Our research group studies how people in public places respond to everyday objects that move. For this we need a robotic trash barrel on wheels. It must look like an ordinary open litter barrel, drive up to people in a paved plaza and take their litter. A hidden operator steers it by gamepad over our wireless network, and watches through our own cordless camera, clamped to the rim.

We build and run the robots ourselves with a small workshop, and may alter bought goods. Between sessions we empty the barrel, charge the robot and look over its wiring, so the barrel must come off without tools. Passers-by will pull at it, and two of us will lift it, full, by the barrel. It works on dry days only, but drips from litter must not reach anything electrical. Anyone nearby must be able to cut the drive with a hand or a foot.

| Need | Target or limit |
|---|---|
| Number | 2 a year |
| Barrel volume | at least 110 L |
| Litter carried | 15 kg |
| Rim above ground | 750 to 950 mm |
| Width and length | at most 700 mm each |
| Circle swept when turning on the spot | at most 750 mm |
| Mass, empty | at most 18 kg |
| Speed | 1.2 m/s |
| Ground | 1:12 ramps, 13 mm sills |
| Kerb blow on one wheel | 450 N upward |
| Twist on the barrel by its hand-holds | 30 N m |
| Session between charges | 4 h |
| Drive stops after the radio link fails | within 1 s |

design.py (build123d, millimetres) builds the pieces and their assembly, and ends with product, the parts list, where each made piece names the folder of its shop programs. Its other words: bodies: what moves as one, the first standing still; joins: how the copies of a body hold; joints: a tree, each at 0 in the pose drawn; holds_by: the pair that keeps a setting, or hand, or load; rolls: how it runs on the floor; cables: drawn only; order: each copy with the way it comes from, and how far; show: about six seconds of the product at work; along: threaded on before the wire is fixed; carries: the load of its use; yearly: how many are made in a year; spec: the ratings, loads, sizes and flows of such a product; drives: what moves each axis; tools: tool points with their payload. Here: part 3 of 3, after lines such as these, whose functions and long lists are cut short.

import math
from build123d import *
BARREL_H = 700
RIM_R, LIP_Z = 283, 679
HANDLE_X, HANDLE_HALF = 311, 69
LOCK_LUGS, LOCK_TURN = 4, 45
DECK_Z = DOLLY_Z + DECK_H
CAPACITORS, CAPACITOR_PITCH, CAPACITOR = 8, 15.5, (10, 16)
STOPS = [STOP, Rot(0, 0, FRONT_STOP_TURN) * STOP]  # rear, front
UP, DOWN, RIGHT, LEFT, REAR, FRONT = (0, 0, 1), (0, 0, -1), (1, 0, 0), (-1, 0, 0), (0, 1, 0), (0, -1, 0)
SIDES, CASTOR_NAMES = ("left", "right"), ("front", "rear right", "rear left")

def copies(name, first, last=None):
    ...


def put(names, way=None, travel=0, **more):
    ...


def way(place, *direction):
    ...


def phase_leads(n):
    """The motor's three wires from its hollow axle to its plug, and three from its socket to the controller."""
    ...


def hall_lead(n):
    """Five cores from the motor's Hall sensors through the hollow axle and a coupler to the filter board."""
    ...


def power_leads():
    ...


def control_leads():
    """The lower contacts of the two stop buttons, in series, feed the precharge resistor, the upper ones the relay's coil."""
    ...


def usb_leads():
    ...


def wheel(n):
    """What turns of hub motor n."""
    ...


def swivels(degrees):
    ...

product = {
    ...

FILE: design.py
    # Traction rail, 36 V (42 V full), 15 A: battery, XT60 plug, 15 A fuse, main relay, controller's supply terminal; 2.5 mm2 red and black.
    #   Left and right motor, 13.5 A peak: controller's channels, MR60 socket and plug, three phase wires each through the hollow axle.
    #   The controller is set to 1.2 m/s and to 14 A from the battery, which is charged through its XT60 plug with the barrel off.
    #   Brake resistor, 21 W down a 1:12 ramp: controller's brake terminal, two white wires.
    # Stop circuit, 36 V, 0.6 A at most, 0.5 mm2: the two stop buttons, in series, are also the on-off switch of both drives.
    #   Their first contacts charge the controller's 3.8 mF through the precharge resistor, from the relay's battery tab to its bus tab.
    #   Their second contacts feed the relay's coil from the bus tab, through the brake resistor's thermal switch, back to minus.
    #   So the relay closes once the bus has reached 25 V, after 0.4 s; it opens when either button is struck or the resistor overheats.
    #   Switched off, the wheels run free, as a hoverboard's do: the robot is parked on the level.
    # Sensor rail, 5 V, 40 mA from the controller: encoder header, filter board, five-core lead with its coupler, Hall sensors of each motor.
    #   The motor's cores go by colour to the filter board's socket: 1 red 5 V, 2 yellow A, 3 green B, 4 blue C, 5 black ground.
    # Logic rail, 5 V, 3 A, 6 hours: power bank, USB-C lead, computer. A USB lead carries its commands; the controller stops 0.5 s after they fail.
    "cables": phase_leads(0) + phase_leads(1) + [hall_lead(0), hall_lead(1)] + power_leads() + control_leads() + usb_leads(),
    "order": [
        {"group": "resistors", "steps": [
            put("Heat sink-1"), put(["Brake resistor-1", "Precharge resistor-1"], DOWN, 20), put(copies("Ear screw", 9, 12), UP, 20), put(copies("Ear nut", 9, 12), DOWN, 20)]},
        # The donor is stripped of shells and boards. Its frame stays whole; its motors are tried on the bench, and go back under their own clamps and screws.
        {"group": "hoverboard", "steps": [
            put([*copies("Frame half", 1, 2), "Pivot tube-1", "Stop pin-1", *copies("Thrust washer", 1, 3), *copies("Circlip", 1, 2)]),
            *[put([f"Axle-{n}", f"Lead sleeve-{n}", *wheel(n)], DOWN, 60) for n in (1, 2)], put(copies("Axle clamp", 1, 2), DOWN, 30), put(copies("Clamp screw", 1, 8), DOWN, 40),
            put("@resistors", UP, 30), put(copies("Sink screw", 1, 2), UP, 20), put(copies("Cable tie", 1, 2), in_place="tied")]},
        *[{"group": f"{side} filter", "steps": [put(f"Filter board-{n}"), put(f"Pin header-{n}", DOWN, 15), put(f"Hall socket-{n}", UP, 15)]} for n, side in enumerate(SIDES, 1)],
        {"group": "electronics", "steps": [
            put("Base plate-1"), put(copies("Controller standoff", 1, 4) + copies("Computer standoff", 1, 6) + copies("Filter standoff", 1, 2), UP, 20),
            put(copies("Standoff screw", 1, 12), DOWN, 20), put(["Fuse holder-1", "Main relay-1", *copies("Motor socket", 1, 2)], DOWN, 20),
            put(copies("Ear screw", 1, 8), UP, 20), put(copies("Ear nut", 1, 8), DOWN, 30),
            put(["Motor controller-1", *copies("Controller capacitor", 1, CAPACITORS), *copies("Phase terminal", 1, 2), *copies("Power terminal", 1, 2)], UP, 80),
            put(copies("Board screw", 1, 4), UP, 60), put("@left filter", UP, 30), put("@right filter", UP, 30), put("Power socket-1", UP, 30),
            put(copies("Board screw", 9, 12), UP, 30), put(copies("Hall plug", 1, 2), UP, 50), put("Micro USB plug-1", FRONT, 15),
            # The computer covers a phase terminal's screws, so it goes in once the motor sockets are wired.
            put(["Computer-1", *copies("Computer USB port", 1, 2), "Computer network port-1"], UP, 40), put(copies("Board screw", 5, 8), UP, 30),
            put("Battery-1", UP, 80), put("Power bank-1", UP, 80), put(["Battery strap-1", "Bank strap-1"], in_place="wound")]},
        put("Dolly-1"),
        *[step for n, at in enumerate(STOPS, 1) for step in (
            put([f"Stop button body-{n}", f"Stop button head-{n}"], way(at, *UP), 20), put(f"Stop button nut-{n}", path=[way(at, 0, 0, -8), (0, 0, -40)]),
            put(f"Stop button contacts-{n}", path=[way(at, 0, 0, -2), (0, 0, -40)]))],
        put("Catch block-1", DOWN, 40), put(copies("Deck washer", 7, 8), UP, 20), put(copies("Catch screw", 1, 2), UP, 30),
        *[put([f"Castor {part}-{n}" for part in ("stem", "grip ring", "fork", "hub", "tread")], DOWN, 50) for n in (1, 2, 3)],
        put(["Left adapter-1", "Right adapter-1"], DOWN, 50), put(copies("Socket washer", 1, 2), DOWN, 20), put(copies("Socket screw", 1, 2), DOWN, 60),
        put(copies("Socket nut", 1, 2), UP, 30), put("@electronics", DOWN, 110),
        put(copies("Plate washer", 1, 4), UP, 20), put(copies("Plate screw", 1, 4), UP, 60), put([*copies("Plate washer", 5, 7), "Lead tie-1"], DOWN, 20), put(copies("Plate nut", 1, 4), DOWN, 20),
        put("@hoverboard", DOWN, 100), put(copies("Frame bolt", 1, 6), DOWN, 70), put(copies("Deck washer", 1, 6), UP, 20), put(copies("Deck nut", 1, 6), UP, 20),
        put(copies("Motor plug", 1, 2), DOWN, 20), put(copies("Hall coupler", 1, 2), DOWN, 20),
        put("USB A plug-1", path=[(0, -12, 0), (0, 0, 30)]), put("USB A plug-2", UP, 50), put("USB C plug-1", path=[(-9, 0, 0), (0, 0, 30)]),
        put("Power plug-1", UP, 40),  # the battery is plugged in last
        put("Barrel-1", UP, 90, turn={"at": (0, 0, DECK_Z), "axis": UP, "angle": -LOCK_TURN}),
        put(["Catch plunger body-1", "Catch plunger pin-1"], DOWN, 50),
    ],
    "show": [
        {"move": {"roll": -300, **swivels(-10)}, "seconds": 1.3},
        {"move": {"roll": -200, **swivels(170)}, "seconds": 0.8},
        {"move": {"roll": 700}, "seconds": 2},
        {"move": {"roll": 600, **swivels(-10)}, "seconds": 0.8},
        {"move": {"roll": 0}, "seconds": 1.5},
    ],
    "spec": {
        "size": [2 * HANDLE_X, 2 * RIM_R, DECK_Z + BARREL_H], "volts": 36, "watts": 500,
        "grams": 15500,
        "loads": [*[{"joint": f"{side} drive", "newton_metres": 10} for side in SIDES],
                  {"on": "Rotor shell-2", "newtons": 450, "way": UP},  # a kerb: three times a wheel's share of the laden weight
                  {"on": "Castor hub-1", "newtons": 150, "way": REAR}],  # the drives push the front castor against a step
    },
}
